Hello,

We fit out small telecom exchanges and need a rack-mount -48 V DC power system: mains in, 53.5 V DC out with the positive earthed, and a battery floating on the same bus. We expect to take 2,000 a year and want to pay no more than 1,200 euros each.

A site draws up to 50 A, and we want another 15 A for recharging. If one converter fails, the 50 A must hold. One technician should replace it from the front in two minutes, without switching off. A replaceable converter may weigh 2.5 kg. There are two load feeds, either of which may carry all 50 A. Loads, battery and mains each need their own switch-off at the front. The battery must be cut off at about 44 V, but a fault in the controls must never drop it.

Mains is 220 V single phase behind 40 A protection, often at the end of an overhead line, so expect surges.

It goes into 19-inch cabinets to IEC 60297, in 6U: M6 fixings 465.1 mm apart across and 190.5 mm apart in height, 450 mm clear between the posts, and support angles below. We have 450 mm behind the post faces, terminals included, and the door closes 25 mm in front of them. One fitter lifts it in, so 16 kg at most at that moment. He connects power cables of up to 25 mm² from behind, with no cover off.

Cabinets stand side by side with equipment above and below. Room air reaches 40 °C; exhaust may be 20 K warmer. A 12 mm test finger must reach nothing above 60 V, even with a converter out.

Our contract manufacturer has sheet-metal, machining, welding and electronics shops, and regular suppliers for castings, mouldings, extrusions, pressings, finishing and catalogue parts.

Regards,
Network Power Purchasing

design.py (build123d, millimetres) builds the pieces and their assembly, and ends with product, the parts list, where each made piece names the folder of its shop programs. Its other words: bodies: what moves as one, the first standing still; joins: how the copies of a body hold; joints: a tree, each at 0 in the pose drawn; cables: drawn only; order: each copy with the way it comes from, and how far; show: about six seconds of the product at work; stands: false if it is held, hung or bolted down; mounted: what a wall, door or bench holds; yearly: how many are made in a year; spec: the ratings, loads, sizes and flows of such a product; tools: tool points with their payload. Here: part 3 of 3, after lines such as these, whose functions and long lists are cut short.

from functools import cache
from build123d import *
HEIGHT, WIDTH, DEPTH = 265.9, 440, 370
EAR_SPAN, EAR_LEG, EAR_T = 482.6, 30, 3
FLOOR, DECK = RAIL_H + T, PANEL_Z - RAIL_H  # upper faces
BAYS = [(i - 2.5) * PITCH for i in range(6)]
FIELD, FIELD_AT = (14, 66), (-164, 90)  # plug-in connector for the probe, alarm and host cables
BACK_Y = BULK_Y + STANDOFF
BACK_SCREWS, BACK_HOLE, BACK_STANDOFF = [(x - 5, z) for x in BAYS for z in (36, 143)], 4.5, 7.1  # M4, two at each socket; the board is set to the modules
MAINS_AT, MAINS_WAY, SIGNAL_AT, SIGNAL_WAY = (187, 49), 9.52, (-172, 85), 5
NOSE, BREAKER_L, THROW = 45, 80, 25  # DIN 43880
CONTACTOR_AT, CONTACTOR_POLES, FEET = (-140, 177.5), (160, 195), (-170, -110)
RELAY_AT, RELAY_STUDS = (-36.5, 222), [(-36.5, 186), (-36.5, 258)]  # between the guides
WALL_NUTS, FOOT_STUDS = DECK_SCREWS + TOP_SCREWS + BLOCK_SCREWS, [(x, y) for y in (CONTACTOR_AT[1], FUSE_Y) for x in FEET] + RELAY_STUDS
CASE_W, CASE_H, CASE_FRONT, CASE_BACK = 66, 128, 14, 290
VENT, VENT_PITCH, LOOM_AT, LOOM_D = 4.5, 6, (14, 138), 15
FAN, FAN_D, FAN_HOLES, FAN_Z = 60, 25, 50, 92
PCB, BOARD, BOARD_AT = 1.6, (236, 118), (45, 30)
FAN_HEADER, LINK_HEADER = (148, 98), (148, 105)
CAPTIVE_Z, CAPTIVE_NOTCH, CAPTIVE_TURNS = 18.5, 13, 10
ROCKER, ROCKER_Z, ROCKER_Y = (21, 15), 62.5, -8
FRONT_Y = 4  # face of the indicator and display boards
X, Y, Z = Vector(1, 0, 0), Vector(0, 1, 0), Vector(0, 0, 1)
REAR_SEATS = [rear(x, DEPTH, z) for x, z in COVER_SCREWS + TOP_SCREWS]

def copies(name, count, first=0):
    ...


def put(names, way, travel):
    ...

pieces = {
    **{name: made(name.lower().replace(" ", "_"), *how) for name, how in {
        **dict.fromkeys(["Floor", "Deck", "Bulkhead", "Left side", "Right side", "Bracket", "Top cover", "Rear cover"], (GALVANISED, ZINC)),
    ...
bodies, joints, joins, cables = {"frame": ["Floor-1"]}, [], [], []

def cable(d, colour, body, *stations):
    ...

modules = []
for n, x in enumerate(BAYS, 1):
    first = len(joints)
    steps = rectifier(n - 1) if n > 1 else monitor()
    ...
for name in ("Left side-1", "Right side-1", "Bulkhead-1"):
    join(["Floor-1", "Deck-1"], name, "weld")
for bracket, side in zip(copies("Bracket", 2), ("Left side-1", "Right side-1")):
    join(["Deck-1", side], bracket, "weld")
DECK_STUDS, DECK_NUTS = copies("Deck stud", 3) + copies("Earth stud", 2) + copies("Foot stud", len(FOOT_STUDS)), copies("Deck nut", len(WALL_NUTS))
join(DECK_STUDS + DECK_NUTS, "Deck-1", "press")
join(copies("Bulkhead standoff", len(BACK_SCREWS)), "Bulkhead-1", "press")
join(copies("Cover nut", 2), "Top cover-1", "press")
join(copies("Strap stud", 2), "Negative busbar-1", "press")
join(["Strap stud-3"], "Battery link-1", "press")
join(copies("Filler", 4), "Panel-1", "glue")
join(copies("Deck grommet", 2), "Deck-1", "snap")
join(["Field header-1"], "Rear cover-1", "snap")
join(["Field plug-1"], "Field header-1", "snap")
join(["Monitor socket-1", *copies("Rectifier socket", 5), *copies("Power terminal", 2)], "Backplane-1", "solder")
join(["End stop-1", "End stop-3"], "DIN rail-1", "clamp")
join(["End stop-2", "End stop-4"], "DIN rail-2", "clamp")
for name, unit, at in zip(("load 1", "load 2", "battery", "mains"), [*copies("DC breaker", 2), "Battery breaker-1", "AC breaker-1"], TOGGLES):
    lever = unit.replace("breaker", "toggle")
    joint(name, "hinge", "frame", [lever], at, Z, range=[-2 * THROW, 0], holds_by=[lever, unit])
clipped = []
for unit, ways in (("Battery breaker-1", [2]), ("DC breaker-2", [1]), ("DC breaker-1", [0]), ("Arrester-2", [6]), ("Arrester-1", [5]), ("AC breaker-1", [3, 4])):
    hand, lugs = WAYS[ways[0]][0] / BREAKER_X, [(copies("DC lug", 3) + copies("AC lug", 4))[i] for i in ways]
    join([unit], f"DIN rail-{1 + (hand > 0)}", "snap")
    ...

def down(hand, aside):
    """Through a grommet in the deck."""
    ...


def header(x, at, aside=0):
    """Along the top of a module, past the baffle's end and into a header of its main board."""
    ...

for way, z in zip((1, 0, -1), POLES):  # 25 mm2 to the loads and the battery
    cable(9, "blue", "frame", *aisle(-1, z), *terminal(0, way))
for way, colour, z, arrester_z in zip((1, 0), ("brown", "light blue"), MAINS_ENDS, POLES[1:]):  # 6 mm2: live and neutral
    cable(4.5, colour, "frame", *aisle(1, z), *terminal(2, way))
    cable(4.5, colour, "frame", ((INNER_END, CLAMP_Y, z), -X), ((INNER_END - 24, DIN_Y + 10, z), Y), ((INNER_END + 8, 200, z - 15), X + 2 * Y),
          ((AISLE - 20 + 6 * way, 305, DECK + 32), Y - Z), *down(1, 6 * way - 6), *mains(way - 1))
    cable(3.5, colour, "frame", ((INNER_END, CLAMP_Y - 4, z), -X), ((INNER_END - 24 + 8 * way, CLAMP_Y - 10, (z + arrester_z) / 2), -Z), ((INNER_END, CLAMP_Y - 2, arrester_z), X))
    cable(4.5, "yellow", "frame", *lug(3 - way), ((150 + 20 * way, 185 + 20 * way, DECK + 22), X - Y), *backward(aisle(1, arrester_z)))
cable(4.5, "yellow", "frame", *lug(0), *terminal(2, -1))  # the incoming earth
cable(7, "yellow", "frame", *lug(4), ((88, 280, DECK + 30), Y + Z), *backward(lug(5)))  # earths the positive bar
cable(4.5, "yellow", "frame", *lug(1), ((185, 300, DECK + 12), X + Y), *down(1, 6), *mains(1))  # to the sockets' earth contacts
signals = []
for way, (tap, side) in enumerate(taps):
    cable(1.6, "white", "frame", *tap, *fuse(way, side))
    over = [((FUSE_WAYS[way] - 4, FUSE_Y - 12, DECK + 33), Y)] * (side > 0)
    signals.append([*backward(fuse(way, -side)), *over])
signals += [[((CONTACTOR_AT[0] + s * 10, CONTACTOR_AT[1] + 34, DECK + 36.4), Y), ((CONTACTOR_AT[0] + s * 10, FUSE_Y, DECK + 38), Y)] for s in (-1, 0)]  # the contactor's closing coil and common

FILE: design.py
# The opening coil's lead passes the relay, which is fed with the fused bus voltage by way of the backplane
cable(1.6, "white", "frame", ((CONTACTOR_AT[0] + 10, CONTACTOR_AT[1] + 34, DECK + 36.4), Y), ((-95, RELAY_AT[1], DECK + 30), X),
      ((RELAY_AT[0] - 24, RELAY_AT[1], DECK + 18), X), ((RELAY_AT[0] - 15, RELAY_AT[1], DECK + 18), X))
signals += [[((RELAY_AT[0] + s * 10, RELAY_AT[1] + 23, DECK + 18), Y), ((RELAY_AT[0] + s * 10, RELAY_AT[1] + 32, DECK + 18), Y),
             ((-110, 285 + 4 * s, DECK + 8), -X)] for s in (-1, 0, 1)]
cable(5, "grey", "frame", ((FIELD_AT[0], DEPTH - 14, FIELD_AT[1] + 20), -Y), ((FIELD_AT[0], 332, FIELD_AT[1]), -Z), ((FIELD_AT[0], BACK_Y + 7, FIELD_AT[1] - 20), -Y))  # from the field header to the backplane
for i, start in enumerate(signals):
    cable(1.6, "white", "frame", *start, ((2 * i - 200, 305, DECK + 24), Y), *down(-1, 1.8 * i - 9), ((SIGNAL_AT[0] - 2, BACK_Y + 7, SIGNAL_AT[1] + (4 - i) * SIGNAL_WAY), X))

for n, x in enumerate(BAYS, 1):
    u, z = x + LOOM_AT[0], LOOM_AT[1]
    cable(3, "grey", f"bay {n}", ((u, FRONT_Y + PCB + 5, z), Y), ((u, CASE_FRONT + 10, z), Y), ((u, 100, 146), Y), *header(x, LINK_HEADER))
    for s, colour in ((-2, "red"), (2, "black"), (0, "yellow"))[:2 + (n > 1)]:
        fan_lead = [((x + 19 + s, CASE_FRONT + FAN_D, FAN_Z + 27), Y), ((u + 2 * s, 100, 143), Y)]
        switch_lead = [((x + s * 1.75, ROCKER_Y + 15, ROCKER_Z), Z), ((u + s, 10, z - 14), Z), ((u + s, CASE_FRONT - 1, z - 3), Y), ((u + s, CASE_FRONT + 6, z - 3), Y)]
        cable(1.4, colour, f"bay {n}", *(fan_lead if n > 1 else switch_lead), *header(x, FAN_HEADER, s))

product = {
    "name": "Embedded -48 V 75 A DC power system, 6U",
    "yearly": 2000,
    "pieces": pieces, "bodies": bodies, "joints": joints, "joins": joins, "cables": cables,
    "order": [
        {"put": ["Deck-1"]}, put(DECK_STUDS, -Z, 25), put(DECK_NUTS, -Y, 5), put(copies("Bracket", 2), Z, 20),
        {"group": "bulkhead", "steps": [{"put": ["Bulkhead-1"]}, put(copies("Bulkhead standoff", len(BACK_SCREWS)), -Y, 10)]}, put("@bulkhead", -Z, 30),
        put("Floor-1", -Z, 30), put("Left side-1", -X, 30), put("Right side-1", X, 30), put(copies("Guide pin", 6), -Y, 10),
        put(copies("Front rail", 2), -Y, 30), put(copies("Ear", 2), -Y, 40),
        put(copies("Rail screw", 2) + copies("Ear screw", 2), -X, 20), put(copies("Rail screw", 2, 2) + copies("Ear screw", 2, 2), X, 20),
        {"group": "backplane", "steps": [{"put": ["Backplane-1"]}, put(["Monitor socket-1", *copies("Rectifier socket", 5)], -Y, 10), put(copies("Power terminal", 2), Y, 10)]},
        put("@backplane", Y, 100), put(copies("Backplane screw", len(BACK_SCREWS)), Y, 10), put(copies("Deck grommet", 2), Z, 10),
        put(copies("DIN rail", 2), -Y, 80), put(copies("DIN rail screw", 4), -Y, 80), put(copies("End stop", 2), Z, 90),
        put(copies("Insulator", 3), Z, 120), put("Contactor-1", Z, 120), put("Fuse block-1", Z, 120), put("Undervoltage relay-1", Z, 120), put(copies("Foot nut", len(FOOT_STUDS)), Z, 120),
        put(copies("Toothed washer", 2), Z, 120), *[put(name, Z, 120) for name in [*copies("Earth lug", 4), "Bond lug-1"]], put(copies("Earth washer", 2), Z, 120), put(copies("Earth nut", 2), Z, 120),
        {"group": "link", "steps": [{"put": ["Battery link-1"]}, put("Strap stud-3", Y, 20)]}, {"put": ["@link"], "path": [[12, 0, 0], [0, 0, 100]]},
        {"group": "bar", "steps": [{"put": ["Negative busbar-1"]}, put(copies("Strap stud", 2), Y, 20)]}, put("@bar", Z, 150), put("Positive busbar-1", Z, 150),
        put("Shunt-1", Z, 70), put(["Bond lug-2", "Sense lug-1"], Z, 70), put(copies("Bar washer", 5), Z, 80), put(copies("Bar bolt", 5), Z, 80),
        put(copies("Terminal washer", 2), Y, 60), put(copies("Terminal bolt", 2), Y, 60),
        put(copies("Terminal block", 3), Y, 30), put(copies("Block screw", 6), Y, 30), put(copies("Clamp screw", 9), Z, 70),
        *clipped, put(copies("Strap washer", 3), -Y, 50), put(copies("Strap nut", 3), -Y, 50), put(copies("End stop", 2, 2), Z, 30), put(copies("Pin lug", 4), -X, 15),
        {"group": "top", "steps": [{"put": ["Top cover-1"]}, put(copies("Cover nut", 2), Y, 5)]}, put("@top", Z, 20),
        {"group": "back", "steps": [{"put": ["Rear cover-1"]}, put("Field header-1", Y, 20), put("Field plug-1", Y, 15)]}, put("@back", Y, 15),
        put(copies("Rear washer", len(REAR_SEATS)), Y, 10), put(copies("Rear screw", len(REAR_SEATS)), Y, 10),
        {"group": "panel", "steps": [{"put": ["Panel-1"]}, put(copies("Filler", 4), Y, 5)]}, put("@panel", -Y, 20),
        put(copies("Panel washer", 4), -Y, 10), put(copies("Panel screw", 4), -Y, 10), *modules],
    "show": [{"move": {"mains": -2 * THROW, "load 1": -2 * THROW, "load 2": -2 * THROW, "battery": -2 * THROW}, "seconds": 0.4},
             {"move": {"screw 4": 360 * CAPTIVE_TURNS}, "seconds": 0.6}, {"move": {"bay 4": 200}, "seconds": 1.3}, {"move": {"bay 4": 0}, "seconds": 1.2},
             {"move": {"screw 4": 0}, "seconds": 0.5}, {"move": {"mains": 0}, "seconds": 0.3}, {"move": {"load 1": 0, "load 2": 0, "battery": 0}, "seconds": 0.3},
             {"light": True, "seconds": 0.4}, {"move": {"key 4": 0.25, **{f"fan {r}": 1440 for r in range(1, 6)}}, "seconds": 1, "steady": True}],
    "stands": False, "mounted": ["Ear-1", "Ear-2"],  # it is lifted in empty, and also rests on the cabinet's support angles
    "spec": {"size": [EAR_SPAN, None, HEIGHT], "volts": 220, "watts": 4400, "ip": 20,
             "mates": [["Ear-1", "rack 19 6U"], ["Fan-1", "fan 60"]],
             "swap": {"pull": [0, -1, 0], "grip": "Rectifier bezel-3", "release": "screw 4", "tools": True, "undo": ["Captive screw-4"]},  # one module; the subrack stays
             "air": {"in": [0, -1, 0], "watts": 400, "rise": 15},
             "amps": {"Negative busbar-1": 75, "Positive busbar-1": 75, "Battery link-1": 80, "Breaker strap-3": 80}},
}
